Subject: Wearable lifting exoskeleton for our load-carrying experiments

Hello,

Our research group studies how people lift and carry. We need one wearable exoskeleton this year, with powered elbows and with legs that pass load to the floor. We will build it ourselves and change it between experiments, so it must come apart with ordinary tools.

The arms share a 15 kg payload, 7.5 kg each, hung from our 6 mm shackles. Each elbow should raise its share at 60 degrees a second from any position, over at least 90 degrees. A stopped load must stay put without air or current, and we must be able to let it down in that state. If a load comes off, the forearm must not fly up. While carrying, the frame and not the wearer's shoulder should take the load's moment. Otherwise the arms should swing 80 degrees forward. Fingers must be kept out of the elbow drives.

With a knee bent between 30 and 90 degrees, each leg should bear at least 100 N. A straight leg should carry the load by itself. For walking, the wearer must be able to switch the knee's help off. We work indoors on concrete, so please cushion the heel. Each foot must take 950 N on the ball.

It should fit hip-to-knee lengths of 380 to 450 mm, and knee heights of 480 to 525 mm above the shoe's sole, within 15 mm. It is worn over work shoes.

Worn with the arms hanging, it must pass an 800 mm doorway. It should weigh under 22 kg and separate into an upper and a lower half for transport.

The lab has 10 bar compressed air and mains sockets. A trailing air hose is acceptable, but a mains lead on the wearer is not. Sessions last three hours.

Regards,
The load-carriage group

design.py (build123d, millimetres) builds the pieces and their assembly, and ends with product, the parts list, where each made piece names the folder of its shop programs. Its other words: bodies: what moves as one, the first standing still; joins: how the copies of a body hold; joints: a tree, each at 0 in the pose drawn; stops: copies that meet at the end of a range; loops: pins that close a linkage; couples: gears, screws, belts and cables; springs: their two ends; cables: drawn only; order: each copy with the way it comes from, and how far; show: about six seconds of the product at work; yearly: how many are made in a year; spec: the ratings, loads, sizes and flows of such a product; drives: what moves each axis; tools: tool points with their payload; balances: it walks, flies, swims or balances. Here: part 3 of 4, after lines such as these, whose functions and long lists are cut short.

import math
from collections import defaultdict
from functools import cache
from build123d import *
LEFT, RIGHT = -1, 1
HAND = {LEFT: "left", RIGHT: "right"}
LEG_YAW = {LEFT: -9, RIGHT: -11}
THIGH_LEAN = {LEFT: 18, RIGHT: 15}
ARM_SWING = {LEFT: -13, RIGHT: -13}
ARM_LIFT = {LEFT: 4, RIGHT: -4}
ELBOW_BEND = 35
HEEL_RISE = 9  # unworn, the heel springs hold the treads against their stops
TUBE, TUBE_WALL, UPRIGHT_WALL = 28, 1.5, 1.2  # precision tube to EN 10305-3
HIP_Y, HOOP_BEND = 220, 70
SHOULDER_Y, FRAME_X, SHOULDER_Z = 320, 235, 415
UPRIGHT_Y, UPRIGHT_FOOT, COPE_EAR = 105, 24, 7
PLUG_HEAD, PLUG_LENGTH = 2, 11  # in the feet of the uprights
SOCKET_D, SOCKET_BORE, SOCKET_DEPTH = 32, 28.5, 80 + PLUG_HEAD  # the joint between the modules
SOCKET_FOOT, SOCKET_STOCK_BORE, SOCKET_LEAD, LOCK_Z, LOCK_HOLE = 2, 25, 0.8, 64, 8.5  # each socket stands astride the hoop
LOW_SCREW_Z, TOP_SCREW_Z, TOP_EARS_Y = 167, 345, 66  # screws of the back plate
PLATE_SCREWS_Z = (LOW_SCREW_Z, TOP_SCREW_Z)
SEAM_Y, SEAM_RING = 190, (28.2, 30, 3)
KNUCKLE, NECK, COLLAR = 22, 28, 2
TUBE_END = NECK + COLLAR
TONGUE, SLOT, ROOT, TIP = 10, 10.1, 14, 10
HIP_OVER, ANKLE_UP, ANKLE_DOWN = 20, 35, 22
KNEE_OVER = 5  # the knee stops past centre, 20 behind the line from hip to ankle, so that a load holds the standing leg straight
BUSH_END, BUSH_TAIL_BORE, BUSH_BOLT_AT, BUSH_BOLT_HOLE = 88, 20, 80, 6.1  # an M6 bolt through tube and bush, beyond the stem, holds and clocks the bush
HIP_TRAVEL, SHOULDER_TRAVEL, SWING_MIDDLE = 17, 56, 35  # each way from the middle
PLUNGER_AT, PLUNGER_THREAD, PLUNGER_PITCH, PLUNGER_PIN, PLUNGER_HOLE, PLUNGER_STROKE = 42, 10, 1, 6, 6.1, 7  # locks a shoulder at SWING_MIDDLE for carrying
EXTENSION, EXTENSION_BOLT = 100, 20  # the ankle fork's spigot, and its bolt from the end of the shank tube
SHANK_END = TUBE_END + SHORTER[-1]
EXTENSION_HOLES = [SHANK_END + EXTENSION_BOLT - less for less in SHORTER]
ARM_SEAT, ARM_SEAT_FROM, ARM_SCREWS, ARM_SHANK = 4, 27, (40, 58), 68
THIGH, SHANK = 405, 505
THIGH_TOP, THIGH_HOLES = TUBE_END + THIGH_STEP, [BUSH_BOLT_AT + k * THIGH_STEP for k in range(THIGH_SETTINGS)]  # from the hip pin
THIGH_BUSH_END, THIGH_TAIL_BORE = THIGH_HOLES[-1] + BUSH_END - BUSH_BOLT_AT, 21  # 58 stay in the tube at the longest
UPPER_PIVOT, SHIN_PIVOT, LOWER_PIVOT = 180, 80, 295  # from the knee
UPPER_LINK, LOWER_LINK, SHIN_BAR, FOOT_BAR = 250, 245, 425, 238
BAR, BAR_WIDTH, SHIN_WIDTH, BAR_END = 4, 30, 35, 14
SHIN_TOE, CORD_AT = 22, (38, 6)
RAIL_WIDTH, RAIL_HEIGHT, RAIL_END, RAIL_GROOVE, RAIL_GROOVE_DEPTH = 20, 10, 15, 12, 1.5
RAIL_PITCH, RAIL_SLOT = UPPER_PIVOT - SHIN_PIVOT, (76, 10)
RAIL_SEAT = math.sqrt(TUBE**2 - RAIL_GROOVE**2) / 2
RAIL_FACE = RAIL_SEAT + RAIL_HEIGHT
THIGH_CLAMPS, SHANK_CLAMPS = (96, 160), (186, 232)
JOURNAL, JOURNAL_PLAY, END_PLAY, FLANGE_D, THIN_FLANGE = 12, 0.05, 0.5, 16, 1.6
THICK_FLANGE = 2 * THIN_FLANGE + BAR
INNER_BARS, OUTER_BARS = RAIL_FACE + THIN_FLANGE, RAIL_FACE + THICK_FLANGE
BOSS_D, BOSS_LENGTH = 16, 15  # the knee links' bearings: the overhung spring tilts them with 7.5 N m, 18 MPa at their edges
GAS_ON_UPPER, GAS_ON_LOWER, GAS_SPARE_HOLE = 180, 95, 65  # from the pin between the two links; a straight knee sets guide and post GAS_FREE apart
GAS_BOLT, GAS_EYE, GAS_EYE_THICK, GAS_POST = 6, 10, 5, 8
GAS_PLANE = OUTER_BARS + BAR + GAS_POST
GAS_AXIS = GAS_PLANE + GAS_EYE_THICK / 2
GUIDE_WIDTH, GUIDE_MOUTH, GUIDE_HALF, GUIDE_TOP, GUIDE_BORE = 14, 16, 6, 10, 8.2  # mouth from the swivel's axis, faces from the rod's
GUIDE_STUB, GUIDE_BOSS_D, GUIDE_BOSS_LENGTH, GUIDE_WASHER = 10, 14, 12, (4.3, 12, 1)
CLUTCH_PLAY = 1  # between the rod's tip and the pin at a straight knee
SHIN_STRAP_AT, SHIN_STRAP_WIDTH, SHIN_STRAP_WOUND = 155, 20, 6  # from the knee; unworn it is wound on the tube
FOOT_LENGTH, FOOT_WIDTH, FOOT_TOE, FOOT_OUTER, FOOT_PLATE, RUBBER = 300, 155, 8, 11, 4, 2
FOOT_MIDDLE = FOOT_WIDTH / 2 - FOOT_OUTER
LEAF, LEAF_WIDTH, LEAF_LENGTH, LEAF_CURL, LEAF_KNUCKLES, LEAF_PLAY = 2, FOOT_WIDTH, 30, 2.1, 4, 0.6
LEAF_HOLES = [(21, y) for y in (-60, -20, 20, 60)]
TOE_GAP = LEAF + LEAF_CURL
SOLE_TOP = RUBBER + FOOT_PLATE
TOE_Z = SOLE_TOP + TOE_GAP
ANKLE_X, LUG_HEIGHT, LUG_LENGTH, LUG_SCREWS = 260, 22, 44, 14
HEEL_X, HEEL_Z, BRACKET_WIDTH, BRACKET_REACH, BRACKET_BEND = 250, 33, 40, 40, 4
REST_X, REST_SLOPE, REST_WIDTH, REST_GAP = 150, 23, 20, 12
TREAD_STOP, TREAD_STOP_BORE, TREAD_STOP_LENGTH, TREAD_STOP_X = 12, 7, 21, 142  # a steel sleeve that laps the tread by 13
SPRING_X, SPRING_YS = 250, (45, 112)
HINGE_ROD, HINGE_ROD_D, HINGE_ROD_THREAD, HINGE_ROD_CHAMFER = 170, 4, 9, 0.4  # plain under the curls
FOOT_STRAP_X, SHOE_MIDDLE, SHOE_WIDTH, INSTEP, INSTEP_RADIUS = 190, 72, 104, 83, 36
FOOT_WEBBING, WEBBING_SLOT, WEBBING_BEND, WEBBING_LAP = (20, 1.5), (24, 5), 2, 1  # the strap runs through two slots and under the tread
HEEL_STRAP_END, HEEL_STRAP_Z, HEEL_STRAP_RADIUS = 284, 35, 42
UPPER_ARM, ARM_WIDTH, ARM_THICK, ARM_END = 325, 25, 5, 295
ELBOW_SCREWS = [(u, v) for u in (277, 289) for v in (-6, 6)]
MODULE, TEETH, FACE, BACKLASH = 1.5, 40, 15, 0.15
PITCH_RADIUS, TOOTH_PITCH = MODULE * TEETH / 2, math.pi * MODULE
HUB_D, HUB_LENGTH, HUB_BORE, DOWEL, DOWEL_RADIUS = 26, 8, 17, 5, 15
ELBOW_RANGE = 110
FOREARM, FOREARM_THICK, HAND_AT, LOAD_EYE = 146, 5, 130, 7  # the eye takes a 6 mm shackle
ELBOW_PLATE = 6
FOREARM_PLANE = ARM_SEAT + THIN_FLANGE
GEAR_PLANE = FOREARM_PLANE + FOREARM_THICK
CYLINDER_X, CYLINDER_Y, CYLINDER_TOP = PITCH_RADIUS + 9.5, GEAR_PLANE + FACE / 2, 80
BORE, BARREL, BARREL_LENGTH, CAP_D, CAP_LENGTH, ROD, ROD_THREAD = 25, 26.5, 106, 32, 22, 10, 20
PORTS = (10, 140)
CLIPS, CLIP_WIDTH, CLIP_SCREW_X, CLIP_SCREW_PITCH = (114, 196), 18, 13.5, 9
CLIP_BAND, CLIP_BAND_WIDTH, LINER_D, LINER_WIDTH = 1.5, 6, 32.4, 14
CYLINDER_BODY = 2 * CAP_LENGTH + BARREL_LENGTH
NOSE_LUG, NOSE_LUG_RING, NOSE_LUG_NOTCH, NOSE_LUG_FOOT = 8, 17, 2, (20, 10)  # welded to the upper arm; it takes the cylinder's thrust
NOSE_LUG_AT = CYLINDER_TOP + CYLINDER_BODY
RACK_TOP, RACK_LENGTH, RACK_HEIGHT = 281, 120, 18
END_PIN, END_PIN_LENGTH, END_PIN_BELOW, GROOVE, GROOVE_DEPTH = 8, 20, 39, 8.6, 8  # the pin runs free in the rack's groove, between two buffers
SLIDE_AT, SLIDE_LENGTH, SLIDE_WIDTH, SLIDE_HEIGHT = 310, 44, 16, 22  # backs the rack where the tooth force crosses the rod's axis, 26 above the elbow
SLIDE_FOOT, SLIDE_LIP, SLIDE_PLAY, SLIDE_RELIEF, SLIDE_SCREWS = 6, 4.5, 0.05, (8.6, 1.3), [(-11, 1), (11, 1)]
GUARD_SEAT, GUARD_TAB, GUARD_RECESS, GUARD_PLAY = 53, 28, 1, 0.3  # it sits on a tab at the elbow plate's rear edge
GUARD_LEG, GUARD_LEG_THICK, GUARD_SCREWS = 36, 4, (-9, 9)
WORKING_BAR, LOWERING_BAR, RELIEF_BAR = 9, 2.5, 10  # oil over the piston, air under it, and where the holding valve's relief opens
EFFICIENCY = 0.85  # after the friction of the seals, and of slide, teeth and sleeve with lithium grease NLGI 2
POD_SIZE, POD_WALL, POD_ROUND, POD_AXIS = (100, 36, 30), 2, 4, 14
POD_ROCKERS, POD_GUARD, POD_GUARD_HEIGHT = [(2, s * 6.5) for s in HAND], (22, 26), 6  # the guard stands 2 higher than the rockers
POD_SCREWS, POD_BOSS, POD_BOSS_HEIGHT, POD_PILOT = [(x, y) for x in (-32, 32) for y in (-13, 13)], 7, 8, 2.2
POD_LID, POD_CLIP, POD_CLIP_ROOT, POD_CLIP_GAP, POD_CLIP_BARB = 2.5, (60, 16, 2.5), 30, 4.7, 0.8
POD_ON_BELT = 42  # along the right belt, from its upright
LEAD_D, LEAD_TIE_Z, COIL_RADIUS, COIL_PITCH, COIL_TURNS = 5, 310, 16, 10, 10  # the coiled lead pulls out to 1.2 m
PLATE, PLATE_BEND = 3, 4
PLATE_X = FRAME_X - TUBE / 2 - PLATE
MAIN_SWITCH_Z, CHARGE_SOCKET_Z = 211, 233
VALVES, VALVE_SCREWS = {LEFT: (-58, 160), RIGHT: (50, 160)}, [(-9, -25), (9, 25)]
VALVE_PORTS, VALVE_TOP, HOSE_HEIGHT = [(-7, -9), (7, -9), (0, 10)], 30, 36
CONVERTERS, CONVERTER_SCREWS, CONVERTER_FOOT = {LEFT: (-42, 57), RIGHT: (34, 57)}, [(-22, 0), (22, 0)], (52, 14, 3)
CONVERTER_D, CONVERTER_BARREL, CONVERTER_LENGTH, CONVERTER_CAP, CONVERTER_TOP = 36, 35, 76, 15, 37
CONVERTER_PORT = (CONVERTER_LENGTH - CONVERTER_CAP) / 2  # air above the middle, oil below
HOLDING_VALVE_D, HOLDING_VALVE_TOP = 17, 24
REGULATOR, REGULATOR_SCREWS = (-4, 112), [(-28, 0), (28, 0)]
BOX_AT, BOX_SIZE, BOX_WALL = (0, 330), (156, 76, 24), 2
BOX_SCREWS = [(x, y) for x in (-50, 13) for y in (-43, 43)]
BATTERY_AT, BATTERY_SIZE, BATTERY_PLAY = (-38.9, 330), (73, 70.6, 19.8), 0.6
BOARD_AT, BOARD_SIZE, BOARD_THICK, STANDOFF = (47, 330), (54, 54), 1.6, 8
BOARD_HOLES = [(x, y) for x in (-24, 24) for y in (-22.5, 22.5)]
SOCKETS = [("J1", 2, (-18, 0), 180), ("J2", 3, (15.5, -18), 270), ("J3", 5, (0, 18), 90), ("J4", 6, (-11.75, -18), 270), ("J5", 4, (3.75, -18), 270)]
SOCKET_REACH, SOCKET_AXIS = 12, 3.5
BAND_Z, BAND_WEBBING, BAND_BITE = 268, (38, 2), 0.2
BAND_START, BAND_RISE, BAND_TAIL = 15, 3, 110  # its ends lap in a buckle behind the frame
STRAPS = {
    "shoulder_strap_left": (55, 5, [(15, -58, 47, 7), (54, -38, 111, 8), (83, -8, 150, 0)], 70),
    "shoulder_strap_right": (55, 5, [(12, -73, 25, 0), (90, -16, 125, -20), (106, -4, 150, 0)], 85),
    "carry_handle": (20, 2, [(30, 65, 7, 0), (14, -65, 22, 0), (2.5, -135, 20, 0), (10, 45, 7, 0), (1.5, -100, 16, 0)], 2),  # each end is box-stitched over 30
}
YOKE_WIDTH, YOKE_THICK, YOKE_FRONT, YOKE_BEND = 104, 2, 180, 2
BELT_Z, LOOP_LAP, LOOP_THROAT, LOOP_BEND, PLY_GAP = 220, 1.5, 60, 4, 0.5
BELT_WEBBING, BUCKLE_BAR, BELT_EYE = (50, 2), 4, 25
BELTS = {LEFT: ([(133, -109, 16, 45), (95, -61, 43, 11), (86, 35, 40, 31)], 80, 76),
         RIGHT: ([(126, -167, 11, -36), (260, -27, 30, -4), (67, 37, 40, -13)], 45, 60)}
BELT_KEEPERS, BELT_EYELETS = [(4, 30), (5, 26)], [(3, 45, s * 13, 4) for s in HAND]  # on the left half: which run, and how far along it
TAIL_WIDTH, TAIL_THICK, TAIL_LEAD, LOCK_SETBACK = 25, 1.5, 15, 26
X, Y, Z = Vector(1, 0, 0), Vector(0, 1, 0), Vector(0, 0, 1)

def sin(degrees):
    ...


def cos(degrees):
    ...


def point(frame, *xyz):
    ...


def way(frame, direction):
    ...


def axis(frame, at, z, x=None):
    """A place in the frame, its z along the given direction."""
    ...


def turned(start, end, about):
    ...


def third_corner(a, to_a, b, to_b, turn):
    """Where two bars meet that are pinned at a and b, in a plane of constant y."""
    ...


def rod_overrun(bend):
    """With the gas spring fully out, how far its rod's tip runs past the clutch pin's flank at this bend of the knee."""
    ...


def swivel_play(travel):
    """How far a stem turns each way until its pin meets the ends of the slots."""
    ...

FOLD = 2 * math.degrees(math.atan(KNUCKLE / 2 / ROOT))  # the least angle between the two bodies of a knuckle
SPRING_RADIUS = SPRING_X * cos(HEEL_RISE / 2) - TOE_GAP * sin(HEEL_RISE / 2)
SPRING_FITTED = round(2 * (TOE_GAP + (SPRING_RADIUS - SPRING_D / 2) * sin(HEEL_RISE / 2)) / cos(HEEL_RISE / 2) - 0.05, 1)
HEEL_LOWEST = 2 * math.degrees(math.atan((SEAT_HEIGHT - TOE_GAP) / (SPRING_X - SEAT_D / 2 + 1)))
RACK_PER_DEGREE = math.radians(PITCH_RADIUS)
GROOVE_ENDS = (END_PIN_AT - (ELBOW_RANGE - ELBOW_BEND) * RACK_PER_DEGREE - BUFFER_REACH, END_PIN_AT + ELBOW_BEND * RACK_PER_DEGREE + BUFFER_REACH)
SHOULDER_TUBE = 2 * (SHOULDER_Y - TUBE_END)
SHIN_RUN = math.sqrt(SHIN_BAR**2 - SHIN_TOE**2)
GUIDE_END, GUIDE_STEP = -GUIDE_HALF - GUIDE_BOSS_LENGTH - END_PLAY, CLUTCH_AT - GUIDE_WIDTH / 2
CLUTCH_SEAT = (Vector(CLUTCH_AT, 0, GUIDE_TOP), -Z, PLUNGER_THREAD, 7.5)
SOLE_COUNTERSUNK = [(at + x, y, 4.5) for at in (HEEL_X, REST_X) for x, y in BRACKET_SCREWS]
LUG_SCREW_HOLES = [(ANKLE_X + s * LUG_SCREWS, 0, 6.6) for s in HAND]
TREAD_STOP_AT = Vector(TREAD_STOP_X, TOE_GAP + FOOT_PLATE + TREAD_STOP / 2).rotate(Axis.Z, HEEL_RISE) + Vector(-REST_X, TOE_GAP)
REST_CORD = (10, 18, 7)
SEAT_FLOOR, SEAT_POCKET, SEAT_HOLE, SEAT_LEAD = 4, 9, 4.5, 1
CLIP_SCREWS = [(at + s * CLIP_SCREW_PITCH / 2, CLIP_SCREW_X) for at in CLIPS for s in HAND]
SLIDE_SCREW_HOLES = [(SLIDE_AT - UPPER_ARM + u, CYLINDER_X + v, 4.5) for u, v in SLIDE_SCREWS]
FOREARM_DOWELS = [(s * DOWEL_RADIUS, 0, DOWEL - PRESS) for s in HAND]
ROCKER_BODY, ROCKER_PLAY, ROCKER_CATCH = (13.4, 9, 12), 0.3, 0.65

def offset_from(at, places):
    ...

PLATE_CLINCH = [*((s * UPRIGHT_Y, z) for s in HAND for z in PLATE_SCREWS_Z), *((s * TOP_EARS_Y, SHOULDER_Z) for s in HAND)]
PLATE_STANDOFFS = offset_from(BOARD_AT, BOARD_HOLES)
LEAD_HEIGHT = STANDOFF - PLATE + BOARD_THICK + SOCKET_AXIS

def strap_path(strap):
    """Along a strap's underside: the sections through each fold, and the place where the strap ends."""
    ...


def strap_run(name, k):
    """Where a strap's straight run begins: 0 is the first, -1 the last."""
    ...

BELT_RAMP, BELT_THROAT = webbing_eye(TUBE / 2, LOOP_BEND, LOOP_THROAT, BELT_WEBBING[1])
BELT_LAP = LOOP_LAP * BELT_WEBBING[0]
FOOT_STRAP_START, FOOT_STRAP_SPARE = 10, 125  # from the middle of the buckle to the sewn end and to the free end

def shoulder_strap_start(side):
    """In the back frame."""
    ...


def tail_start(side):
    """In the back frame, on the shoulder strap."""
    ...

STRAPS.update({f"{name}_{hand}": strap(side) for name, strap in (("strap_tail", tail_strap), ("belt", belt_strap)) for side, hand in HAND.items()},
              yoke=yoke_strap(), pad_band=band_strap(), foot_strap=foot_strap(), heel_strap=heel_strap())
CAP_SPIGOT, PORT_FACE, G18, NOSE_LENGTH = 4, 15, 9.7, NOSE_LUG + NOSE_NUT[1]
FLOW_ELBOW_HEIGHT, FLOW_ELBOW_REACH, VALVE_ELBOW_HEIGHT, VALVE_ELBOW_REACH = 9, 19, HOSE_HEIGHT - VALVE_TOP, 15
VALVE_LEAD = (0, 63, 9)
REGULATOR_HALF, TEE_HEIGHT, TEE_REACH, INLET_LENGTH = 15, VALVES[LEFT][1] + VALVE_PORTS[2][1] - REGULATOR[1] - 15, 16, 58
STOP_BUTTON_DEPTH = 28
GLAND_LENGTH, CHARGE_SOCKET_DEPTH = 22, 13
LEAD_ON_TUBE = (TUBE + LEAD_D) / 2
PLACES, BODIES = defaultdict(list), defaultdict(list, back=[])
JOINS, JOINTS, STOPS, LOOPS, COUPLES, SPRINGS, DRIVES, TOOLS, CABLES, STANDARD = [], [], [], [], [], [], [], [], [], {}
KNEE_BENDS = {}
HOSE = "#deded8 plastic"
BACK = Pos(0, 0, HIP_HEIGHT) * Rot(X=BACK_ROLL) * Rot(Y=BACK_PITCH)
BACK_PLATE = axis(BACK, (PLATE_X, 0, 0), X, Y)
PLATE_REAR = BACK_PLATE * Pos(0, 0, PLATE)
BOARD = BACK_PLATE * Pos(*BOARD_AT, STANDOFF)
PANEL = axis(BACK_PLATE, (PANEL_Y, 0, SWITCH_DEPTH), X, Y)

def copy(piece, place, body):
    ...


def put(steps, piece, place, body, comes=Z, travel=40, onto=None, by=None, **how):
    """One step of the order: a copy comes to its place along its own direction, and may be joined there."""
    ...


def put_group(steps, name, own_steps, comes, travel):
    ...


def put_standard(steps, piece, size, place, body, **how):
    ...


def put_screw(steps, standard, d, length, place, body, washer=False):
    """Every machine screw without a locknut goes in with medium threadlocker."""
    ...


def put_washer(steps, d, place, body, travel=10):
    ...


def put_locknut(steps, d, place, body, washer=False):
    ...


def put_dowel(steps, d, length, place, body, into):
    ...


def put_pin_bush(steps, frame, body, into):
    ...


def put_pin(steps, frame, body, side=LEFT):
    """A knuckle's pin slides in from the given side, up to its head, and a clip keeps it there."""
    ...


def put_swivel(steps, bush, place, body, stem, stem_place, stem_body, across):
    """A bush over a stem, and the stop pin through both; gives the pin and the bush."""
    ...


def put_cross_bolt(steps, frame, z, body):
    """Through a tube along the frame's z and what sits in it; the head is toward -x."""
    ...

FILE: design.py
def put_flat(steps, piece, frame, start, toward, plane, thickness, side, body, turn=0):
    """A flat piece that lies between plane and plane + thickness outside its link, and comes from outside."""
    place = axis(frame, (start.X, max(side * plane, side * (plane + thickness)), start.Z), -Y, toward) * Rot(Z=turn)
    return put(steps, piece, place, body, comes=-Z * side)


def hinge(name, on, moves, at, about, travel=None, **more):
    JOINTS.append({"name": name, "type": "hinge", "on": on, "moves": moves, "at": at, "axis": about, **more})
    if travel:
        JOINTS[-1]["range"] = [math.ceil(travel[0] * 10) / 10, math.floor(travel[1] * 10) / 10]


def stops(low, high):
    STOPS.extend({"joint": JOINTS[-1]["name"], "at": at, "between": pair} for at, pair in zip(JOINTS[-1]["range"], (low, high)))


def cable(d, finish, *route):
    """route: (body, frame, place) and, where it matters, the direction in that frame."""
    spots = [point(frame, *at) for body, frame, at, *heading in route]
    through = []
    for k, (body, frame, at, *heading) in enumerate(route):
        if heading:
            along = way(frame, heading[0])
        else:
            along = (spots[k] - spots[k - 1]).normalized() + (spots[k + 1] - spots[k]).normalized()
        through.append([body, spots[k], along.normalized()])
    CABLES.append({"d": d, "finish": finish, "through": through})

def fit_foot(side, sole, tread):
    """Builds one foot; gives its steps, the ankle lug and the pairs that stop the tread."""
    hand, steps, upper = HAND[side], [], []
    on_sole, on_tread = f"{hand} sole", f"{hand} tread"
    middle = -side * FOOT_MIDDLE

    def handed(frame, z, thickness):
        return frame * Pos(0, 0, z) if side == RIGHT else frame * Pos(0, 0, z + thickness) * Rot(X=180)

    def leaf(into, frame, body):
        put(into, "Hinge leaf", frame * Pos(0, 0, TOE_GAP), body)
        for x, y in LEAF_HOLES:
            put_screw(into, "ISO7380", 4, 6, frame * Pos(x, y, LEAF), body)

    def seat(into, place, body):
        name = put(into, "Spring seat", place, body)
        put_screw(into, "ISO7380", 4, 8, place * Pos(0, 0, SEAT_FLOOR), body)
        return name

    tread_top = TOE_GAP + FOOT_PLATE
    tread_plate = put(upper, "Tread plate", handed(tread, TOE_GAP, FOOT_PLATE), on_tread)
    leaf(upper, tread * Pos(0, middle, TOE_GAP) * Rot(X=180), on_tread)
    upper_seats = [seat(upper, tread * Pos(SPRING_X, -side * y, TOE_GAP) * Rot(X=180), on_tread) for y in SPRING_YS]
    ankle = tread * Pos(ANKLE_X, 0, tread_top + LUG_HEIGHT)
    lug = put(upper, "Ankle lug", axis(ankle, (0, TONGUE / 2, 0), -Y, X), on_tread, comes=Y)
    for x, y, d in LUG_SCREW_HOLES:
        put_screw(upper, "ISO7380", 6, 12, tread * Pos(x, y, TOE_GAP) * Rot(X=180), on_tread)
    put_pin_bush(upper, ankle, on_tread, lug)
    shoe, (webbing, layer) = tread * Pos(FOOT_STRAP_X, -side * SHOE_MIDDLE, tread_top), FOOT_WEBBING
    instep = axis(shoe, (0, 0, INSTEP), Z, -Y * side)
    loop = put(upper, "Foot strap", instep * Pos(-FOOT_STRAP_START, 0, 0), on_tread, onto=tread_plate, by="tie", in_place="threaded")
    put(upper, "Foot buckle", instep, on_tread, travel=15, onto=loop, by="sew")
    put(upper, "Heel strap", axis(shoe, (-webbing / 2, SHOE_WIDTH / 2 - layer, HEEL_STRAP_Z), Y, X), on_tread, comes=X, onto=loop, by="sew")

    sole_plate = put(steps, f"Sole plate {hand}", sole * Pos(0, 0, RUBBER), on_sole)
    put(steps, "Heel bracket", sole * Pos(HEEL_X, 0, SOLE_TOP) * Rot(Z=90 - 90 * side), on_sole)
    put(steps, f"Squat rest {hand}", sole * Pos(REST_X, 0, SOLE_TOP), on_sole)
    for x, y, d in SOLE_COUNTERSUNK:
        put_screw(steps, "ISO10642", 4, 8, sole * Pos(x, side * y, RUBBER + 0.02) * Rot(X=180), on_sole)
    leaf(steps, sole * Pos(0, middle, SOLE_TOP), on_sole)
    lower_seats = [seat(steps, sole * Pos(SPRING_X, -side * y, SOLE_TOP), on_sole) for y in SPRING_YS]
    put(steps, "Rubber sole", handed(sole, 0, RUBBER), on_sole, comes=-Z * side, onto=sole_plate, by="glue")
    between = tread * Rot(Y=HEEL_RISE / 2)
    for y in SPRING_YS:
        place = between * Pos(SPRING_RADIUS, -side * y, -SPRING_FITTED / 2)
        SPRINGS.append({"copy": put(steps, "Heel spring", place, on_sole), "from": [on_sole, place.position], "to": [on_tread, point(place, 0, 0, SPRING_FITTED)]})
    put_group(steps, f"{hand} tread plate", upper, way(between, Z), 120)
    put(steps, "Hinge rod", axis(tread, (0, middle + HINGE_ROD / 2, 0), Y), on_sole, travel=HINGE_ROD + 5)
    for s in HAND:
        put_locknut(steps, 4, axis(tread, (0, middle + s * LEAF_WIDTH / 2, 0), Y * s), on_sole)
    stop_place = axis(sole, (REST_X + TREAD_STOP_AT.X, side * (RAIL_FACE - BAR), SOLE_TOP + TREAD_STOP_AT.Y), -Y * side)
    stop = put(steps, "Stop sleeve", stop_place, on_sole, travel=15)
    put_screw(steps, "ISO7380", 6, TREAD_STOP_LENGTH + BAR, stop_place * Pos(0, 0, TREAD_STOP_LENGTH), on_sole)
    return steps, lug, ([tread_plate, stop], [upper_seats[0], lower_seats[0]])


def fit_leg(side):
    """Builds one leg from the sole to the hip fork; gives its steps and the hip fork with its place and body."""
    hand, steps, lower, swivel = HAND[side], [], [], []
    body = {name: f"{hand} {name}" for name in ("hip fork", "hip tongue", "thigh", "shank", "tread", "sole", "upper link", "lower link",
                                                 "gas tube", "gas rod", "spring guide", "knee clutch", "shin bar", "foot bar")}
    thigh = Pos(point(BACK, 0, side * HIP_Y, 0)) * Rot(Z=LEG_YAW[side]) * Rot(Y=THIGH_LEAN[side])
    knee = thigh * Pos(0, 0, -THIGH)
    on_foot = point(Pos(0, 0, TOE_Z) * Rot(Y=-HEEL_RISE), ANKLE_X, 0, TOE_GAP + FOOT_PLATE + LUG_HEIGHT)
    shank_lean = math.degrees(math.acos((knee.position.Z - on_foot.Z) / SHANK))
    shank = knee * Rot(Y=-THIGH_LEAN[side] - shank_lean)
    ankle = shank * Pos(0, 0, -SHANK)
    sole = ankle * Rot(Y=shank_lean) * Pos(-on_foot)
    tread = sole * Pos(0, 0, TOE_Z) * Rot(Y=-HEEL_RISE)
    across, backward, up = way(sole, Y), way(BACK, X), way(thigh, Z)
    hip_pin = up.cross(backward).normalized()

    def rail(into, frame, middle, clamps, tube, on):
        name = put(into, "Pivot rail", axis(frame, (0, side * RAIL_SEAT, middle), Y * side, Z), on)
        for z in clamps[::-1]:  # slid on over the knee
            clamp = put(into, "Hose clamp", frame * Pos(0, 0, z) * Rot(X=90 - 90 * side), on, -Z * side * math.copysign(1, z), abs(z) + KNUCKLE, tube, "clamp")
            JOINS.append([clamp, name, "clamp"])

    shank_tube = put(lower, "Shank tube", ankle * Pos(0, 0, SHANK_END), body["shank"])
    knee_tongue = put(lower, "Knee tongue", shank * Rot(X=180), body["shank"], comes=-Z, onto=shank_tube, by="weld")  # TIG, round the collar
    put_pin_bush(lower, shank, body["shank"], knee_tongue)
    ankle_fork = put(lower, "Ankle fork", ankle, body["shank"], comes=-Z, travel=EXTENSION + 5)
    put_cross_bolt(lower, ankle, EXTENSION_HOLES[0], body["shank"])
    rail(lower, shank, RAIL_PITCH / 2 - LOWER_PIVOT, [-z for z in SHANK_CLAMPS], shank_tube, body["shank"])
    put(lower, "Shin strap", shank * Pos(0, 0, -SHIN_STRAP_AT), body["shank"], travel=SHIN_STRAP_AT + 2 * KNUCKLE, onto=shank_tube, by="tie")

    thigh_tube = put(steps, "Thigh tube", knee * Pos(0, 0, TUBE_END), body["thigh"])
    knee_fork = put(steps, "Knee fork", knee, body["thigh"], comes=-Z, onto=thigh_tube, by="weld")  # TIG, round the collar
    tongue_place = Plane(origin=thigh.position, z_dir=-up, x_dir=hip_pin.cross(up)).location
    hip_tongue = put(swivel, "Hip tongue", tongue_place, body["hip tongue"])
    put_pin_bush(swivel, tongue_place, body["hip tongue"], hip_tongue)
    twist_stop = put_swivel(swivel, "Thigh bush", thigh * Rot(X=180), body["thigh"], hip_tongue, tongue_place, body["hip tongue"], X)
    put(steps, "Thigh spacer", thigh * Pos(0, 0, -THIGH_TOP), body["thigh"])
    put_group(steps, f"{hand} hip swivel", swivel, up, THIGH_BUSH_END - NECK + 5)
    put_cross_bolt(steps, thigh, -THIGH_HOLES[1], body["thigh"])
    rail(steps, knee, SHIN_PIVOT + RAIL_PITCH / 2, THIGH_CLAMPS, thigh_tube, body["thigh"])
    fork_place = Plane(origin=thigh.position, z_dir=backward, x_dir=(hip_pin * -side).cross(backward)).location
    hip_fork = put(steps, "Swivel fork", fork_place, body["hip fork"])
    put_pin(steps, fork_place, body["hip fork"])
    put_group(steps, f"{hand} shank", lower, -way(shank, Z), 40)
    put_pin(steps, knee, body["thigh"], -side)
    foot_steps, lug, toe_stops = fit_foot(side, sole, tread)
    put_group(steps, f"{hand} foot", foot_steps, -way(tread, Z), 50)
    put_pin(steps, ankle, body["shank"], side)

    # The linkage, worked out in the sole's frame
    upper_pivot, shin_pivot = (point(sole.inverse() * knee, 0, 0, z) for z in (UPPER_PIVOT, SHIN_PIVOT))
    lower_pivot, heel = point(sole.inverse() * shank, 0, 0, -LOWER_PIVOT), Vector(HEEL_X, 0, HEEL_Z)
    apex = third_corner(upper_pivot, UPPER_LINK, lower_pivot, LOWER_LINK, 1)
    corner = third_corner(shin_pivot, SHIN_BAR, heel, FOOT_BAR, -1)
    gas_top = apex + (upper_pivot - apex).normalized() * GAS_ON_UPPER
    gas_foot = apex + (lower_pivot - apex).normalized() * GAS_ON_LOWER
    guide, eye_place = (axis(sole, (at.X, side * GAS_AXIS, at.Z), Y * side, gas_top - gas_foot) for at in (gas_top, gas_foot))

    def out(at, plane, facing=1):
        return axis(sole, (at.X, side * plane, at.Z), Y * side * facing)

    def bar(piece, start, end, plane, turn=0, into=steps):
        return put_flat(into, piece, sole, start, end - start, plane, BAR, side, body[piece.lower()], turn)

    def bolt(at, plane, d, length, on, eye=BAR, into=steps):
        put_screw(into, "ISO4017", d, length, out(at, plane + eye + END_PLAY), on, washer=True)

    def link(into, piece, end, plane, *bosses):
        welded = []
        name = bar(piece, apex, end, plane, into=welded)
        for boss, place in bosses:  # TIG, a fillet round the long side
            put(welded, boss, place, body[piece.lower()], onto=name, by="weld")
        put_group(into, f"{hand} welded {piece.lower()}", welded, across * side, 30)

    # On the bench the links open freely, so the gas spring and its guide go on at its free length and are bolted there unloaded. Sleeves and guide are greased
    sprung, apex_inside = [], INNER_BARS + BAR - BOSS_LENGTH - END_PLAY
    link(sprung, "Upper link", upper_pivot, INNER_BARS, ("Link boss", out(upper_pivot, INNER_BARS)), ("Link boss", out(apex, INNER_BARS + BAR, -1)),
         ("Guide boss", guide * Pos(0, 0, -GUIDE_HALF - GUIDE_BOSS_LENGTH)))  # half way into the link, so that the guide's washer lies sunk and passes the rail
    put(sprung, "Boss sleeve", out(apex, OUTER_BARS, -1), body["lower link"], comes=-Z)
    link(sprung, "Lower link", lower_pivot, OUTER_BARS, ("Link boss", out(lower_pivot, INNER_BARS)))
    bolt(apex, OUTER_BARS - END_PLAY, 8, 35, body["lower link"], into=sprung)
    put_locknut(sprung, 8, out(apex, apex_inside, -1), body["lower link"], washer=True)
    put(sprung, "Short spring post", out(gas_foot, OUTER_BARS + BAR), body["lower link"])
    guided, seat, stub_end = [], guide * Pos(CLUTCH_SEAT[0]), guide * Pos(0, 0, GUIDE_END) * Rot(X=180)
    put(guided, "Spring guide", guide, body["spring guide"])
    clutch = [copy("Clutch body", seat, body["spring guide"]), copy("Clutch pin", seat * Pos(0, 0, -PLUNGER_STROKE), body["knee clutch"])]
    gas_spring = [copy("Gas spring tube", eye_place, body["gas tube"]), copy("Gas spring rod", guide * Pos(CLUTCH_PLAY, 0, 0), body["gas rod"])]
    guided += [{"put": clutch, "from": across * side, "travel": 15}, {"put": gas_spring, "from": way(guide, -X), "travel": GUIDE_MOUTH + 5}]
    put_group(sprung, f"{hand} guided spring", guided, across * side, 20)
    put(sprung, "Guide washer", stub_end, body["spring guide"], travel=10)
    put_screw(sprung, "ISO7380", 4, 8, stub_end * Pos(0, 0, GUIDE_WASHER[2]), body["spring guide"])
    bolt(gas_foot, GAS_PLANE, GAS_BOLT, 30, body["lower link"], GAS_EYE_THICK, sprung)
    put_locknut(sprung, GAS_BOLT, out(gas_foot, OUTER_BARS, -1), body["lower link"])
    # Links and spring go onto the leg, and come off it, with the knee straight: the spring is then fully out and presses on nothing
    pivots = ((upper_pivot, body["thigh"]), (lower_pivot, body["shank"]))
    for at, on in pivots:
        put(steps, "Boss sleeve", out(at, RAIL_FACE), on)
    put_group(steps, f"{hand} spring links, onto the straight knee", sprung, across * side, 2 * BOSS_LENGTH)
    for at, on in pivots:
        bolt(at, INNER_BARS, 8, 30, on, BOSS_LENGTH)

    put(steps, "Short sleeve", out(heel, RAIL_FACE), body["sole"])
    bar("Foot bar", corner, heel, INNER_BARS)
    bolt(heel, INNER_BARS, 8, 16, body["sole"])
    put_standard(steps, "Thin nut M8", "ISO4035 M8", out(heel, RAIL_FACE - BAR, -1), body["sole"], travel=8)  # locks the bolt in the tapped web
    corner_flange = INNER_BARS - END_PLAY - THICK_FLANGE
    put(steps, "Long sleeve", out(corner, corner_flange), body["shin bar"], comes=-Z, travel=15)
    put_washer(steps, 8, out(corner, INNER_BARS + BAR), body["shin bar"])
    put(steps, "Long sleeve", out(shin_pivot, RAIL_FACE), body["thigh"])
    bar("Shin bar", shin_pivot, corner, OUTER_BARS, -math.degrees(math.atan2(SHIN_TOE, SHIN_RUN)))
    bolt(shin_pivot, OUTER_BARS, 8, 25, body["thigh"])
    bolt(corner, OUTER_BARS - END_PLAY, 8, 30, body["shin bar"])
    put_locknut(steps, 8, out(corner, corner_flange, -1), body["shin bar"])

    # The wearer's leg moves and holds these axes, with the foot off the floor
    play, hip = swivel_play(HIP_TRAVEL), thigh.position
    spread, twist, opened = turned(way(BACK, Y), hip_pin, backward), turned(hip_pin, across, up), turned(backward, -up, hip_pin)
    bent, flexed = THIGH_LEAN[side] + shank_lean, shank_lean - HEEL_RISE
    worn, toe, astride = {"holds_by": "hand", "lifted": True}, f"{hand} toe", {f"{HAND[-side]} hip spread": -9 * side}
    on_spring = {body["spring guide"]: 0}
    hinge(f"{hand} hip spread", "back", body["hip fork"], hip, backward, (-play - spread, play - spread), after=astride, **worn)
    hinge(f"{hand} hip", body["hip fork"], body["hip tongue"], hip, hip_pin, (FOLD - opened, 180 + HIP_OVER - opened), **worn)
    stops([hip_tongue, hip_fork], [hip_tongue, hip_fork])
    hinge(f"{hand} hip twist", body["hip tongue"], body["thigh"], hip, up, (-play - twist, play - twist), after=astride, **worn)
    stops(twist_stop, twist_stop)
    # Past centre the standing leg carries the whole load on its stop; once it is unloaded, the shin strap brings it back over
    hinge(f"{hand} knee", body["thigh"], body["shank"], knee.position, -across, (-KNEE_OVER - bent, 180 - FOLD - bent), after={toe: 0, **on_spring}, **worn)
    stops([knee_tongue, knee_fork], [knee_tongue, knee_fork])
    hinge(f"{hand} ankle", body["shank"], body["tread"], ankle.position, across, (-ANKLE_DOWN - flexed, ANKLE_UP - flexed), after={toe: 0, **on_spring}, **worn)
    stops([lug, ankle_fork], [lug, ankle_fork])
    hinge(toe, body["tread"], body["sole"], point(tread, 0, -side * FOOT_MIDDLE, 0), -across, (0, HEEL_RISE - HEEL_LOWEST), after=on_spring, lifted=True)
    stops(*toe_stops)
    for name, on, at, plane in (("upper link", "thigh", upper_pivot, INNER_BARS), ("lower link", "upper link", apex, INNER_BARS),
                                ("shin bar", "thigh", shin_pivot, OUTER_BARS), ("foot bar", "shin bar", corner, INNER_BARS),
                                ("gas tube", "lower link", gas_foot, GAS_PLANE)):
        hinge(body[name], body[on], body[name], out(at, plane + BAR / 2).position, across)
    # For lifting the clutch pin is in: 550 N straighten the knee with 30 N m at 60 degrees, and two bent legs bear 270 N, the frame above the knees with its payload.
    # For walking and sitting it is drawn back and left there by a quarter turn: the spring stays fully out, its rod runs through the guide, and the knee swings free.
    KNEE_BENDS[side], folded = round(bent, 1), math.floor(180 - FOLD)
    JOINTS.append({"name": f"{hand} gas spring", "type": "slide", "on": body["gas tube"], "moves": body["gas rod"], "at": guide.position, "axis": way(guide, X)})
    JOINTS.append({"name": body["spring guide"], "type": "slide", "on": body["gas rod"], "moves": body["spring guide"], "at": point(guide, -GUIDE_MOUTH / 2, 0, 0),
                   "axis": way(guide, -X), "range": [rod_overrun(0), rod_overrun(folded)], "holds_by": "load", "lifted": True,
                   "after": {body["knee clutch"]: PLUNGER_STROKE, f"{hand} knee": folded - KNEE_BENDS[side], toe: 0}})
    JOINTS.append({"name": body["knee clutch"], "type": "slide", "on": body["spring guide"], "moves": body["knee clutch"], "at": seat.position, "axis": across * side,
                   "range": [0, PLUNGER_STROKE], "holds_by": clutch, "lifted": True, "after": {f"{hand} knee": -KNEE_BENDS[side], toe: 0}})
    for a, b, at, plane in (("shank", "lower link", lower_pivot, OUTER_BARS), ("sole", "foot bar", heel, INNER_BARS), ("upper link", "spring guide", gas_top, OUTER_BARS)):
        LOOPS.append({"between": [body[a], body[b]], "at": out(at, plane + BAR / 2).position, "axis": across})

    cord_eye = axis(sole, corner, -Y, heel - corner) * Pos(*CORD_AT, -side * (INNER_BARS + BAR / 2))
    cable(5, "black rubber", (body["shank"], shank, (-TUBE / 2 - 8, side * 2, -SHANK_CLAMPS[1]), (-0.7, 0, -0.7)),
          (body["foot bar"], cord_eye, (0, 22, side * 17), (0, -1, 0)), (body["foot bar"], cord_eye, (0, 0, 0), (0, 0, -side)))
    rest_eye = sole * Pos(REST_X + REST_CORD[0], side * (RAIL_FACE - BAR / 2), SOLE_TOP + REST_CORD[1])
    cable(6, "black rubber", (body["shank"], shank, (0, side * (TUBE / 2 + 3), -LOWER_PIVOT - RAIL_END - 8), (-0.6, 0.5 * side, -0.6)),
          (body["sole"], rest_eye, (0, side * 24, 70), -Z), (body["sole"], rest_eye, (0, side * 24, 22), -Z), (body["sole"], rest_eye, (0, 0, 0), -Y * side))
    return steps, (hip_fork, fork_place, body["hip fork"])


def holding_valve_place(side):
    return PLATE_REAR * Pos(*CONVERTERS[side]) * Pos(0, -CONVERTER_PORT, CONVERTER_TOP) * Rot(Z=270)


def fit_arm(side):
    """Builds one arm from the forearm to the shoulder fork; gives its steps and the shoulder fork with its place and body."""
    hand, steps, drive, buffered, hand_end = HAND[side], [], [], [], []
    on_fork, on_arm, on_forearm, on_rack = (f"{hand} {name}" for name in ("shoulder fork", "upper arm", "forearm", "rack"))
    swing = BACK * Pos(FRAME_X, side * SHOULDER_Y, SHOULDER_Z) * Rot(Y=ARM_SWING[side])
    arm = swing * Rot(X=side * ARM_LIFT[side])
    elbow = arm * Pos(0, 0, -UPPER_ARM)
    forearm = elbow * Rot(Y=ELBOW_BEND)
    outer, outward = ARM_SEAT + ARM_THICK, Y * side

    def out(frame, u, v, plane, facing=1):
        return axis(frame, (v, side * plane, -u), outward * facing, -Z)

    upper_arm = put_flat(steps, "Upper arm", arm, Vector(), -Z, ARM_SEAT, ARM_THICK, side, on_arm)
    lug_place = axis(arm, (0, 0, -NOSE_LUG_AT - NOSE_LUG * (side == RIGHT)), Z * side, X)
    put(steps, "Cylinder lug", lug_place, on_arm, comes=X, onto=upper_arm, by="weld")  # TIG, 3 mm fillets along both sides of its foot
    tongue_place = axis(arm, (0, 0, 0), -Z, -outward)
    tongue_ = put(steps, "Shoulder tongue", tongue_place, on_arm, comes=X)
    for u in ARM_SCREWS:
        put_screw(steps, "ISO7380", 6, 16, out(arm, u, 0, outer), on_arm)
    put_pin_bush(steps, tongue_place, on_arm, tongue_)
    elbow_plate = put_flat(steps, "Elbow plate", elbow, Vector(), -Z, ARM_SEAT - ELBOW_PLATE, ELBOW_PLATE, side, on_arm)
    steps[-1]["from"] *= -1
    for u, v in ELBOW_SCREWS:
        put_screw(steps, "ISO7380", 4, 10, out(arm, u, v, outer), on_arm)

    line = arm * Pos(CYLINDER_X, side * CYLINDER_Y, 0)
    cylinder = line * Pos(0, 0, -CYLINDER_TOP) * Rot(Z=90 + 90 * side)
    barrel, *caps = (copy(f"Cylinder {part}", cylinder, on_arm) for part in ("barrel", "rear cap", "front cap"))
    rod = copy("Piston rod", line * Pos(0, 0, -RACK_TOP - ROD_THREAD), on_rack)
    drive.append({"put": [barrel, *caps, rod]})
    JOINS.extend([cap, barrel, "crimp"] for cap in caps)
    for u, over_cap in zip(CLIPS, (1, -1)):  # they only steady the barrel
        place = line * Pos(0, 0, -u) * Rot(X=90 - 90 * side)
        liner = put(drive, "Clip liner", place, on_arm, onto=barrel, by="clamp", in_place="opened")
        put(drive, "Cylinder clip", place, on_arm, Z * side * over_cap, 120, liner, "clamp")
    rod_out = RACK_TOP + ROD_THREAD - NOSE_LUG_AT + 5
    steps += [{"group": f"{hand} cylinder", "steps": drive}, {"put": [f"@{hand} cylinder"], "path": [way(arm, Z) * rod_out, way(arm, outward) * 50]}]
    put(steps, "Nose nut", line * Pos(0, 0, -NOSE_LUG_AT - NOSE_LENGTH), on_arm, comes=-Z, travel=rod_out)
    for u, v in CLIP_SCREWS:
        put_screw(steps, "ISO7380", 4, 8, out(arm, u, v, outer + 2 * CLIP_BAND), on_arm)
    put(steps, "Rod nut", line * Pos(0, 0, -RACK_TOP) * Rot(Z=30), on_rack, comes=-Z, travel=30)
    rack = put(buffered, f"Rack {hand}", axis(line, (0, 0, -RACK_TOP), -Y, -Z), on_rack)
    buffers = [put(buffered, "Rack buffer", out(arm, RACK_TOP + u, CYLINDER_X, GEAR_PLANE + GROOVE_DEPTH, -1), on_rack, travel=15, onto=rack, by="glue") for u in GROOVE_ENDS]
    put_group(steps, f"{hand} buffered rack", buffered, way(arm, -Z), ROD_THREAD + 5)
    end_pin = put_dowel(steps, END_PIN, END_PIN_LENGTH, out(elbow, END_PIN_BELOW, CYLINDER_X, ARM_SEAT - ELBOW_PLATE), on_arm, elbow_plate)
    # With the rod in, the slide is pushed up to the rack's back in the play of its screws, and these are tightened
    put(steps, "Rack slide", axis(arm, (CYLINDER_X, side * ARM_SEAT, -SLIDE_AT), outward, Z * side), on_arm, comes=Y, travel=SLIDE_WIDTH + 5)
    for u, v, d in SLIDE_SCREW_HOLES:
        put_screw(steps, "ISO7380", 4, ELBOW_PLATE + SLIDE_FOOT, out(elbow, u, v, ARM_SEAT - ELBOW_PLATE, -1), on_arm)
    ports = [axis(line, (0, -side * PORT_FACE, -CYLINDER_TOP - u), -outward, -X) for u in PORTS]
    for fitting, place in zip(("Flow control", "Pressure reducer"), ports):
        put(steps, fitting, place, on_arm, travel=15)

    gear = put(hand_end, "Elbow gear", out(forearm, 0, 0, GEAR_PLANE), on_forearm)
    plate_ = put_flat(hand_end, "Forearm", forearm, Vector(), -Z, FOREARM_PLANE, FOREARM_THICK, side, on_forearm)
    hand_end[-1]["from"] *= -1
    for u, v, d in FOREARM_DOWELS:
        JOINS.append([put_dowel(hand_end, DOWEL, 12, out(forearm, u, v, FOREARM_PLANE), on_forearm, gear), plate_, "press"])
    put(steps, "Elbow sleeve", out(elbow, 0, 0, ARM_SEAT), on_arm)
    put_group(steps, f"{hand} forearm", hand_end, way(arm, outward), 30)
    put_screw(steps, "ISO4762", 8, 40, out(elbow, 0, 0, GEAR_PLANE + FACE + END_PLAY), on_arm, washer=True)
    put_locknut(steps, 8, out(elbow, 0, 0, ARM_SEAT - ELBOW_PLATE, -1), on_arm)
    put(steps, "Gear guard", axis(elbow, (0, 0, 0), outward, Z * side), on_arm)
    for u in GUARD_SCREWS:  # with a threadlocker that is made for plastics
        put_screw(steps, "ISO7380", 3, 6, axis(elbow, (GUARD_SEAT - GUARD_RECESS + GUARD_LEG_THICK, side * (ARM_SEAT - ELBOW_PLATE / 2), u), X), on_arm)
    fork_place = axis(swing, (0, 0, 0), -outward, Z * side)
    fork_ = put(steps, "Swivel fork", fork_place, on_fork)
    put_pin(steps, fork_place, on_fork)

    # The wearer swings the arm; to carry, its plunger locks it with the elbow beside his own, and the frame takes the load's moment
    play, shoulder, lift = swivel_play(SHOULDER_TRAVEL), swing.position, ARM_LIFT[side]
    hinge(f"{hand} shoulder", "back", on_fork, shoulder, way(BACK, Y), [SWING_MIDDLE + s * play - ARM_SWING[side] for s in HAND], holds_by="hand")
    hinge(f"{hand} shoulder lift", on_fork, on_arm, shoulder, way(swing, X * side), (FOLD - 90 - lift, 90 - lift), holds_by="hand")
    stops([tongue_, fork_], [tongue_, fork_])
    hinge(f"{hand} elbow", on_arm, on_forearm, point(elbow, 0, side * CYLINDER_Y, 0), way(arm, Y), (-ELBOW_BEND, ELBOW_RANGE - ELBOW_BEND))
    stops([buffers[1], end_pin], [buffers[0], end_pin])
    JOINTS.append({"name": f"{hand} piston", "type": "slide", "on": on_arm, "moves": on_rack, "at": point(line, 0, 0, -CYLINDER_TOP - CYLINDER_BODY), "axis": way(arm, -Z)})
    COUPLES.append({"follows": f"{hand} piston", "drive": f"{hand} elbow", "ratio": RACK_PER_DEGREE, "between": [rack, gear]})
    torque = WORKING_BAR / 10 * math.pi * BORE**2 / 4 * PITCH_RADIUS / 1000  # held at rest; less the friction when lifting
    DRIVES.append({"joint": f"{hand} elbow", "by": [barrel, rod], "rated": round(EFFICIENCY * torque, 1), "peak": round(torque, 1), "speed": 60})
    # The load hangs in the eye at the forearm's tip, which keeps it at every angle
    TOOLS.append({"on": plate_, "at": point(forearm, 0, side * (FOREARM_PLANE + FOREARM_THICK / 2), -HAND_AT), "payload_kg": 7.5})

    # Two nylon hoses hang in loops behind the hip hoop and rise to the cylinder: oil from the holding valve to the cap end, air from its pilot tee to the rod end
    outlet = holding_valve_place(side)
    mouths = (FLOW_ELBOW_REACH, FLOW_ELBOW_HEIGHT), (VALVE_ELBOW_REACH, HOLDING_VALVE_TOP + VALVE_ELBOW_HEIGHT)
    for k, (port, (reach, height)) in enumerate(zip(ports, mouths)):
        rise = [(250, side * 205, 60), (242, side * 272, 140), (232, side * 307, 212)] if k == 0 else [(250, side * 205, 60)]
        cable(6, HOSE, ("back", outlet, (reach, 0, height), X), ("back", outlet, (60, 0, height), X),
              ("back", BACK, (300 + 14 * k, side * (110 - 8 * k), -210 - 14 * k), Y * side), ("back", BACK, (262 + 8 * k, side * (175 - 10 * k), -40)),
              *(("back", BACK, at) for at in rise), (on_arm, port, (FLOW_ELBOW_REACH + 30, 0, FLOW_ELBOW_HEIGHT + 3), (-1, 0, -0.2)),
              (on_arm, port, (FLOW_ELBOW_REACH, 0, FLOW_ELBOW_HEIGHT), -X))
    return steps, (fork_, fork_place, on_fork)


def socket_place(socket):
    reference, poles, at, facing = socket
    return BOARD * Pos(*at, BOARD_THICK) * Rot(Z=facing)

def fit_back_plate():
    """The back plate with the air valves, the air-oil converters, the battery and the board."""
    steps, fitted = [], []
    plate_ = put(steps, "Back plate", BACK_PLATE, "back")
    for at in PLATE_CLINCH:
        put_standard(steps, "Clinch nut", "CLINCH M5", BACK_PLATE * Pos(*at) * Rot(X=180), "back", travel=5, onto=plate_, by="press")
    for at in PLATE_STANDOFFS:
        put_standard(steps, "Standoff", f"STANDOFF M3x{STANDOFF}", BACK_PLATE * Pos(*at), "back", comes=-Z, travel=12, onto=plate_, by="press")
    board = put(fitted, "Control board", BOARD, "back")
    for socket in SOCKETS:
        put(fitted, f"Socket {socket[1]} pole", socket_place(socket), "back", travel=10, onto=board, by="solder")
    put_group(steps, "board", fitted, way(BOARD, Z), 20)
    for at in BOARD_HOLES:
        put_screw(steps, "ISO7380", 3, 6, BOARD * Pos(*at, BOARD_THICK), "back")
    battery = put(steps, "Battery", PLATE_REAR * Pos(*BATTERY_AT), "back")
    put(steps, "Battery pad", PLATE_REAR * Pos(*BATTERY_AT, BATTERY_SIZE[2]), "back", onto=battery, by="glue")
    put(steps, "Control cover", PLATE_REAR * Pos(*BOX_AT), "back")
    for at in offset_from(BOX_AT, BOX_SCREWS):
        put_screw(steps, "ISO7380", 3, 6, PLATE_REAR * Pos(*at, 3), "back")

    regulator = PLATE_REAR * Pos(*REGULATOR)
    put(steps, "Regulator", regulator, "back", travel=90)
    for at in REGULATOR_SCREWS:
        put_screw(steps, "ISO7380", 3, 6, regulator * Pos(*at, 3), "back")
    tee, inlet = (axis(regulator, (0, s * REGULATOR_HALF, HOSE_HEIGHT), Y * s, X) for s in (1, -1))
    put(steps, "Air tee", tee, "back", travel=10)
    put(steps, "Air inlet", inlet, "back", travel=10)
    for side, at in VALVES.items():
        valve = PLATE_REAR * Pos(*at)
        put(steps, "Solenoid valve", valve, "back", travel=90)
        for screw in VALVE_SCREWS:
            put_screw(steps, "ISO4762", 3, 20, valve * Pos(*screw, 17), "back")
        for port, facing in zip(VALVE_PORTS, (270, 270, 90 + 90 * side)):
            put(steps, "Valve elbow", valve * Pos(*port, VALVE_TOP) * Rot(Z=facing), "back", travel=8)
        converter = PLATE_REAR * Pos(*CONVERTERS[side])
        air_end, pilot = converter * Pos(0, CONVERTER_PORT, CONVERTER_TOP) * Rot(Z=90), holding_valve_place(side) * Pos(0, 0, HOLDING_VALVE_TOP)
        put(steps, "Converter", converter, "back", travel=90)
        for screw in CONVERTER_SCREWS:
            put_screw(steps, "ISO7380", 3, 6, converter * Pos(*screw, CONVERTER_FOOT[2]), "back")
        for fitting, place in (("Valve elbow", air_end), ("Holding valve", holding_valve_place(side)), ("Pilot tee", pilot)):
            put(steps, fitting, place, "back", travel=10)
        lifting, lowering = (("back", valve, (x, y - VALVE_ELBOW_REACH, HOSE_HEIGHT), -Y) for x, y in VALVE_PORTS[:2][::side])
        cable(6, HOSE, lifting, ("back", air_end, (VALVE_ELBOW_REACH, 0, VALVE_ELBOW_HEIGHT), -X))
        cable(6, HOSE, lowering, ("back", converter, (side * 17, CONVERTER_PORT, CONVERTER_TOP + 15)), ("back", pilot, (-VALVE_ELBOW_REACH, 0, VALVE_ELBOW_HEIGHT), X))
        cable(6, HOSE, ("back", tee, (side * TEE_REACH, 0, TEE_HEIGHT), X * side), ("back", valve, (-side * VALVE_ELBOW_REACH, VALVE_PORTS[2][1], HOSE_HEIGHT), X * side))
        socket = socket_place(SOCKETS[3 + (side > 0)])
        cable(4, "black rubber", ("back", socket, (SOCKET_REACH - 2, 0, SOCKET_AXIS), X), ("back", socket, (SOCKET_REACH + 14, 0, SOCKET_AXIS), X), ("back", valve, VALVE_LEAD, -Y))

    supply = socket_place(SOCKETS[0])
    for pole, finish in ((1.25, "red rubber"), (-1.25, "black rubber")):
        cable(1.6, finish, ("back", PLATE_REAR, (BATTERY_AT[0] + BATTERY_SIZE[0] / 2, BATTERY_AT[1] - pole, LEAD_HEIGHT), X), ("back", supply, (SOCKET_REACH - 2, pole, SOCKET_AXIS), -X))
    cable(6, HOSE, ("back", inlet, (0, 0, INLET_LENGTH), Z), ("back", BACK, (270, 0, -60)), ("back", BACK, (300, 0, -300)), ("back", BACK, (400, -30, -440)),
          ("back", BACK, (520, -60, -440)), ("back", BACK, (520, -110, -490), (-1, -0.3, -0.6)))  # supply, trailing to the compressor
    return steps, plate_


def fit_panel(steps, plate_):
    """The main switch and the charge socket, which J2 feeds from behind the fuse."""
    main_switch, charge, feed = PANEL * Pos(MAIN_SWITCH_Z, 0), PANEL * Pos(CHARGE_SOCKET_Z, 0), socket_place(SOCKETS[1])
    put_standard(steps, "Charge socket", "JACK 5.5x2.1", charge, "back", travel=15)
    put_standard(steps, "Charge socket nut", "ISO4035 M8x1", charge * Pos(0, 0, -PLATE) * Rot(X=180), "back", travel=12)
    put(steps, "Main switch", main_switch, "back", travel=20, onto=plate_, by="snap")
    for pole, finish, end, (x, z) in ((2.5, "black rubber", charge, (2, -CHARGE_SOCKET_DEPTH)), (0, "red rubber", main_switch, (4, -17)), (-2.5, "orange rubber", main_switch, (-4, -17))):
        cable(1.6, finish, ("back", feed, (SOCKET_REACH - 2, pole, SOCKET_AXIS), X), *(("back", feed, (reach, pole / 1.5, SOCKET_AXIS), X) for reach in (SOCKET_REACH + 3, SOCKET_REACH + 48)),
              ("back", charge, (5, -30, pole - 28), Y), ("back", end, (x, -10, pole - 28), Y), ("back", end, (x, 0, z), Z))
    cable(1.6, "red rubber", ("back", main_switch, (4, 3, -17), -Z), ("back", main_switch, (12, 4, -24), X), ("back", charge, (-2, 0, -CHARGE_SOCKET_DEPTH), Z))


def fit_hand_control(steps, on_belt, belt):
    """Worn, it is in the wearer's hand, with both rockers and the stop button under his thumb; unworn it is clipped to the belt."""
    own = []
    place = on_belt * Pos(0, 0, BELT_WEBBING[1] + POD_LID) * Rot(Z=90) * Pos(BELT_WEBBING[0] / 2 - POD_CLIP_ROOT, 0, 0)
    stop_button, gland = (axis(place, (s * POD_SIZE[0] / 2, 0, POD_AXIS), X * s, Z) for s in (1, -1))
    pod = put(own, "Switch pod", place, "back")

    def from_inside(outer, along):
        return {"path": [way(outer, -Z) * along, way(place, -Z) * POD_SIZE[2]]}

    put(own, "Stop button", stop_button, "back", travel=35)
    put(own, "Stop button nut", stop_button * Pos(0, 0, -POD_WALL) * Rot(X=180), "back", **from_inside(stop_button, STOP_BUTTON_DEPTH))
    put_standard(own, "Gland", "GLAND M12", gland, "back", travel=10)
    put_standard(own, "Gland nut", "ISO4035 M12x1.5", gland * Pos(0, 0, -POD_WALL) * Rot(X=180), "back", **from_inside(gland, 22))
    for at in POD_ROCKERS:
        put(own, "Arm switch", place * Pos(*at, POD_SIZE[2]), "back", travel=20, onto=pod, by="snap")
    lid = put(own, "Pod lid", place, "back", comes=-Z, travel=10)
    for at in POD_SCREWS:
        put_screw(own, "TAPPING", 2.9, 9.5, place * Pos(*at, -POD_LID) * Rot(X=180), "back")
    put_group(steps, "hand control", own, way(place, X), POD_CLIP[0] + 5)
    JOINS.append([lid, belt, "snap"])

    socket, behind = socket_place(SOCKETS[2]), FRAME_X + LEAD_ON_TUBE
    coil = BACK * Pos(behind + 30, UPRIGHT_Y + 90, BELT_Z + 30)
    turns = [("back", coil * Rot(Z=90 * k), (COIL_RADIUS, 0, -k * COIL_PITCH / 4), (0, 2 * math.pi * COIL_RADIUS, -COIL_PITCH)) for k in range(4 * COIL_TURNS + 1)]
    cable(LEAD_D, "black rubber", ("back", socket, (SOCKET_REACH - 2, 0, SOCKET_AXIS), X), ("back", socket, (SOCKET_REACH + 10, 0, SOCKET_AXIS), X),
          ("back", BACK, (behind + 4, 70, TOP_SCREW_Z + 46), Y), ("back", BACK, (behind + 10, UPRIGHT_Y - 12, TOP_SCREW_Z + 10), -Z),
          ("back", BACK, (behind, UPRIGHT_Y, LEAD_TIE_Z), -Z), ("back", coil, (COIL_RADIUS - 6, -45, 35), (0.4, 0.7, -0.6)), *turns,
          ("back", coil, (COIL_RADIUS - 14, 22, -COIL_TURNS * COIL_PITCH - 26), (-0.5, -0.3, -0.8)), ("back", gland, (0, -22, GLAND_LENGTH + 36), Y),
          ("back", gland, (0, 0, GLAND_LENGTH), -Z), ("back", gland, (0, 0, -14), -Z))
    # In the pod: the supply core to the stop button, from there to the middle of both rockers, and a core from each of their ends
    under, terminals = POD_SIZE[2] - ROCKER_BODY[2], POD_SIZE[0] / 2 - STOP_BUTTON_DEPTH
    sheath = ("back", gland, (0, 0, -14), -Z)
    cable(1.2, "red rubber", sheath, ("back", place, (0, 0, 5), X), ("back", place, (terminals, 0, POD_AXIS - 4), X))
    for x, y in POD_ROCKERS:
        cable(1.2, "red rubber", ("back", place, (terminals, y / 3, POD_AXIS), -X), ("back", place, (x + 6, y, under - 7), -X), ("back", place, (x, y, under), Z))
        for end, drop in ((-4.5, 6), (4.5, 10)):
            cable(1.2, "blue rubber", sheath, ("back", place, (x + end - 7, y * (1 + end / 15), under - drop), X), ("back", place, (x + end, y, under), Z))


def fit_harness(steps, plate_, tube, uprights):
    pad = axis(BACK, (PLATE_X, 0, 0), -X, Z)
    core = put(steps, "Pad core", pad, "back", travel=100, onto=plate_, by="glue")
    cover = put(steps, "Pad cover", pad, "back", travel=100, onto=core, by="glue")
    behind, top = FRAME_X + TUBE / 2, SHOULDER_Z + TUBE / 2
    band_place = axis(BACK, (behind, 0, BAND_Z), X, Y)
    band = put(steps, "Pad band", band_place * Pos(-BAND_START, 0, 0), "back", onto=cover, by="tie", in_place="wound")
    put(steps, "Band buckle", band_place, "back", travel=15, onto=band, by="sew")

    # Yoke, handle and shoulder straps are sewn together flat on the bench. Every loaded end then goes round a tube
    sewn = []
    steps += [{"group": "harness", "steps": sewn}, {"put": ["@harness"], "in_place": "wound"}]
    yoke = put(sewn, "Yoke", BACK * Pos(YOKE_FRONT, 0, top), "back", onto=tube, by="tie")
    put(sewn, "Carry handle", BACK * Pos(YOKE_FRONT, 0, top + 2 * YOKE_THICK + PLY_GAP), "back", onto=yoke, by="sew", in_place="wound")
    for side, hand in HAND.items():
        name, start = f"shoulder_strap_{hand}", BACK * shoulder_strap_start(side)
        strap = put(sewn, f"Shoulder strap {hand}", start, "back", onto=yoke, by="sew", in_place="threaded")
        sections, end = strap_path(STRAPS[name])
        for place in (sections[-1][0], end):
            put(steps, "Ladder lock", start * place * Pos(-LOCK_SETBACK, 0, STRAPS[name][1]), "back", travel=10, onto=strap, by="sew")
    for (side, hand), upright in zip(HAND.items(), uprights):
        put(steps, f"Strap tail {hand}", BACK * tail_start(side), "back", onto=upright, by="tie", in_place="threaded")
        name, to_bar = f"belt_{hand}", BELTS[side][1]
        root = axis(BACK, (behind, side * UPRIGHT_Y, BELT_Z), X, Y * side)
        start = root * Pos(BELT_THROAT + BELT_LAP, 0, -PLY_GAP) * Rot(Y=180)
        belt = put(steps, f"Belt {hand}", start, "back", onto=upright, by="tie", in_place="threaded")
        for run, along in BELT_KEEPERS if side == LEFT else []:
            put(steps, "Belt keeper", start * strap_run(name, run) * Pos(along, 0, 0), "back", comes=X, travel=15, onto=belt, by="sew")
        bar = start * strap_run(name, -4) * Pos(to_bar, 0, BELT_WEBBING[1] + BUCKLE_BAR / 2)
        put(steps, "Buckle socket" if side == LEFT else "Buckle prongs", bar, "back", comes=X, travel=15)
    fit_hand_control(steps, root * Pos(POD_ON_BELT, 0, 0), belt)


def fit_all():
    steps, upper, uprights = [], [], []

    def swivel(into, frame, stem, middle, limb, name, bush):
        """The limb gets its bush, greased, and its stop pin, and the bush is bolted into the tube's end; gives the bush's place."""
        place, (own_steps, fork_) = axis(frame, (0, 0, 0), stem, middle), limb
        stop = put_swivel(own_steps, bush, place, "back", *fork_, Y)
        put_group(into, name + " limb", own_steps, way(place, -Z), BUSH_END - NECK + 5)
        put_cross_bolt(into, place, BUSH_BOLT_AT, "back")
        STOPS.extend({"joint": name, "at": at, "between": stop} for joint in JOINTS if joint["name"] == name for at in joint["range"])
        return place

    hoop = put(steps, "Hip hoop", BACK, "back")
    for side in HAND:  # TIG, all round the saddle, with a bare steel gauge in both sockets
        put(steps, "Module socket", BACK * Pos(FRAME_X, side * UPRIGHT_Y, SOCKET_FOOT), "back", onto=hoop, by="weld")
    for side, hand in HAND.items():
        swivel(steps, BACK * Pos(0, side * HIP_Y, 0), X, -Y * side, fit_leg(side), f"{hand} hip spread", "Hip bush")

    tube = put(upper, "Shoulder tube", axis(BACK, (FRAME_X, -SHOULDER_TUBE / 2, SHOULDER_Z), Y, X), "back")
    for side in HAND:  # TIG, round the cope, the ends of the sleeves and the rings
        uprights.append(put(upper, "Upright", BACK * Pos(FRAME_X, side * UPRIGHT_Y, UPRIGHT_FOOT), "back", comes=-Z, onto=tube, by="weld"))
        for y, z, into in (*((UPRIGHT_Y, z, uprights[-1]) for z in PLATE_SCREWS_Z), (TOP_EARS_Y, SHOULDER_Z, tube)):
            put(upper, "Crush sleeve", axis(BACK, (FRAME_X - TUBE / 2, side * y, z), X), "back", onto=into, by="weld")
        put(upper, "Seam ring", axis(BACK, (FRAME_X, side * SEAM_Y, SHOULDER_Z), Y * side), "back", travel=SHOULDER_Y - SEAM_Y, onto=tube, by="weld")
    for upright, place in zip(uprights, PLACES["Upright"]):
        put(upper, "Tube plug", place, "back", comes=-Z, travel=PLUG_LENGTH + 5, onto=upright, by="press")
    plate_steps, plate_ = fit_back_plate()
    put_group(upper, "back plate", plate_steps, way(BACK, -X), 100)
    for y, z in PLATE_CLINCH:
        put_screw(upper, "ISO7380", 5, 35, axis(BACK, (FRAME_X + TUBE / 2, y, z), X), "back", washer=True)
    fit_panel(upper, plate_)
    for side, hand in HAND.items():
        bush = swivel(upper, BACK * Pos(FRAME_X, side * SHOULDER_Y, SHOULDER_Z), -Y * side, Vector(cos(SWING_MIDDLE), 0, -sin(SWING_MIDDLE)),
                      fit_arm(side), f"{hand} shoulder", "Shoulder bush")
        place, lock = axis(bush, (TUBE / 2, 0, PLUNGER_AT), X, Z), f"{hand} shoulder lock"
        plunger = [copy("Plunger body", place, "back"), copy("Plunger pin", place, lock)]
        upper.append({"put": plunger, "from": way(place, Z), "travel": 10})
        JOINTS.append({"name": lock, "type": "slide", "on": "back", "moves": lock, "at": place.position, "axis": way(place, -Z), "range": [0, PLUNGER_STROKE],
                       "after": {f"{hand} shoulder": SWING_MIDDLE - ARM_SWING[side]}, "holds_by": plunger})
    put(upper, "Cable tie", BACK * Pos(FRAME_X, UPRIGHT_Y, LEAD_TIE_Z), "back", onto=uprights[-1], by="tie", in_place="wound")
    put_group(steps, "upper module", upper, way(BACK, Z), SOCKET_DEPTH + 10)
    for side in HAND:
        put_screw(steps, "ISO4017", 8, 45, axis(BACK, (FRAME_X, side * (UPRIGHT_Y + SOCKET_D / 2), LOCK_Z), Y * side), "back", washer=True)
        put_locknut(steps, 8, axis(BACK, (FRAME_X, side * (UPRIGHT_Y - SOCKET_D / 2), LOCK_Z), -Y * side), "back", washer=True)
    fit_harness(steps, plate_, tube, uprights)
    return steps


ORDER = fit_all()
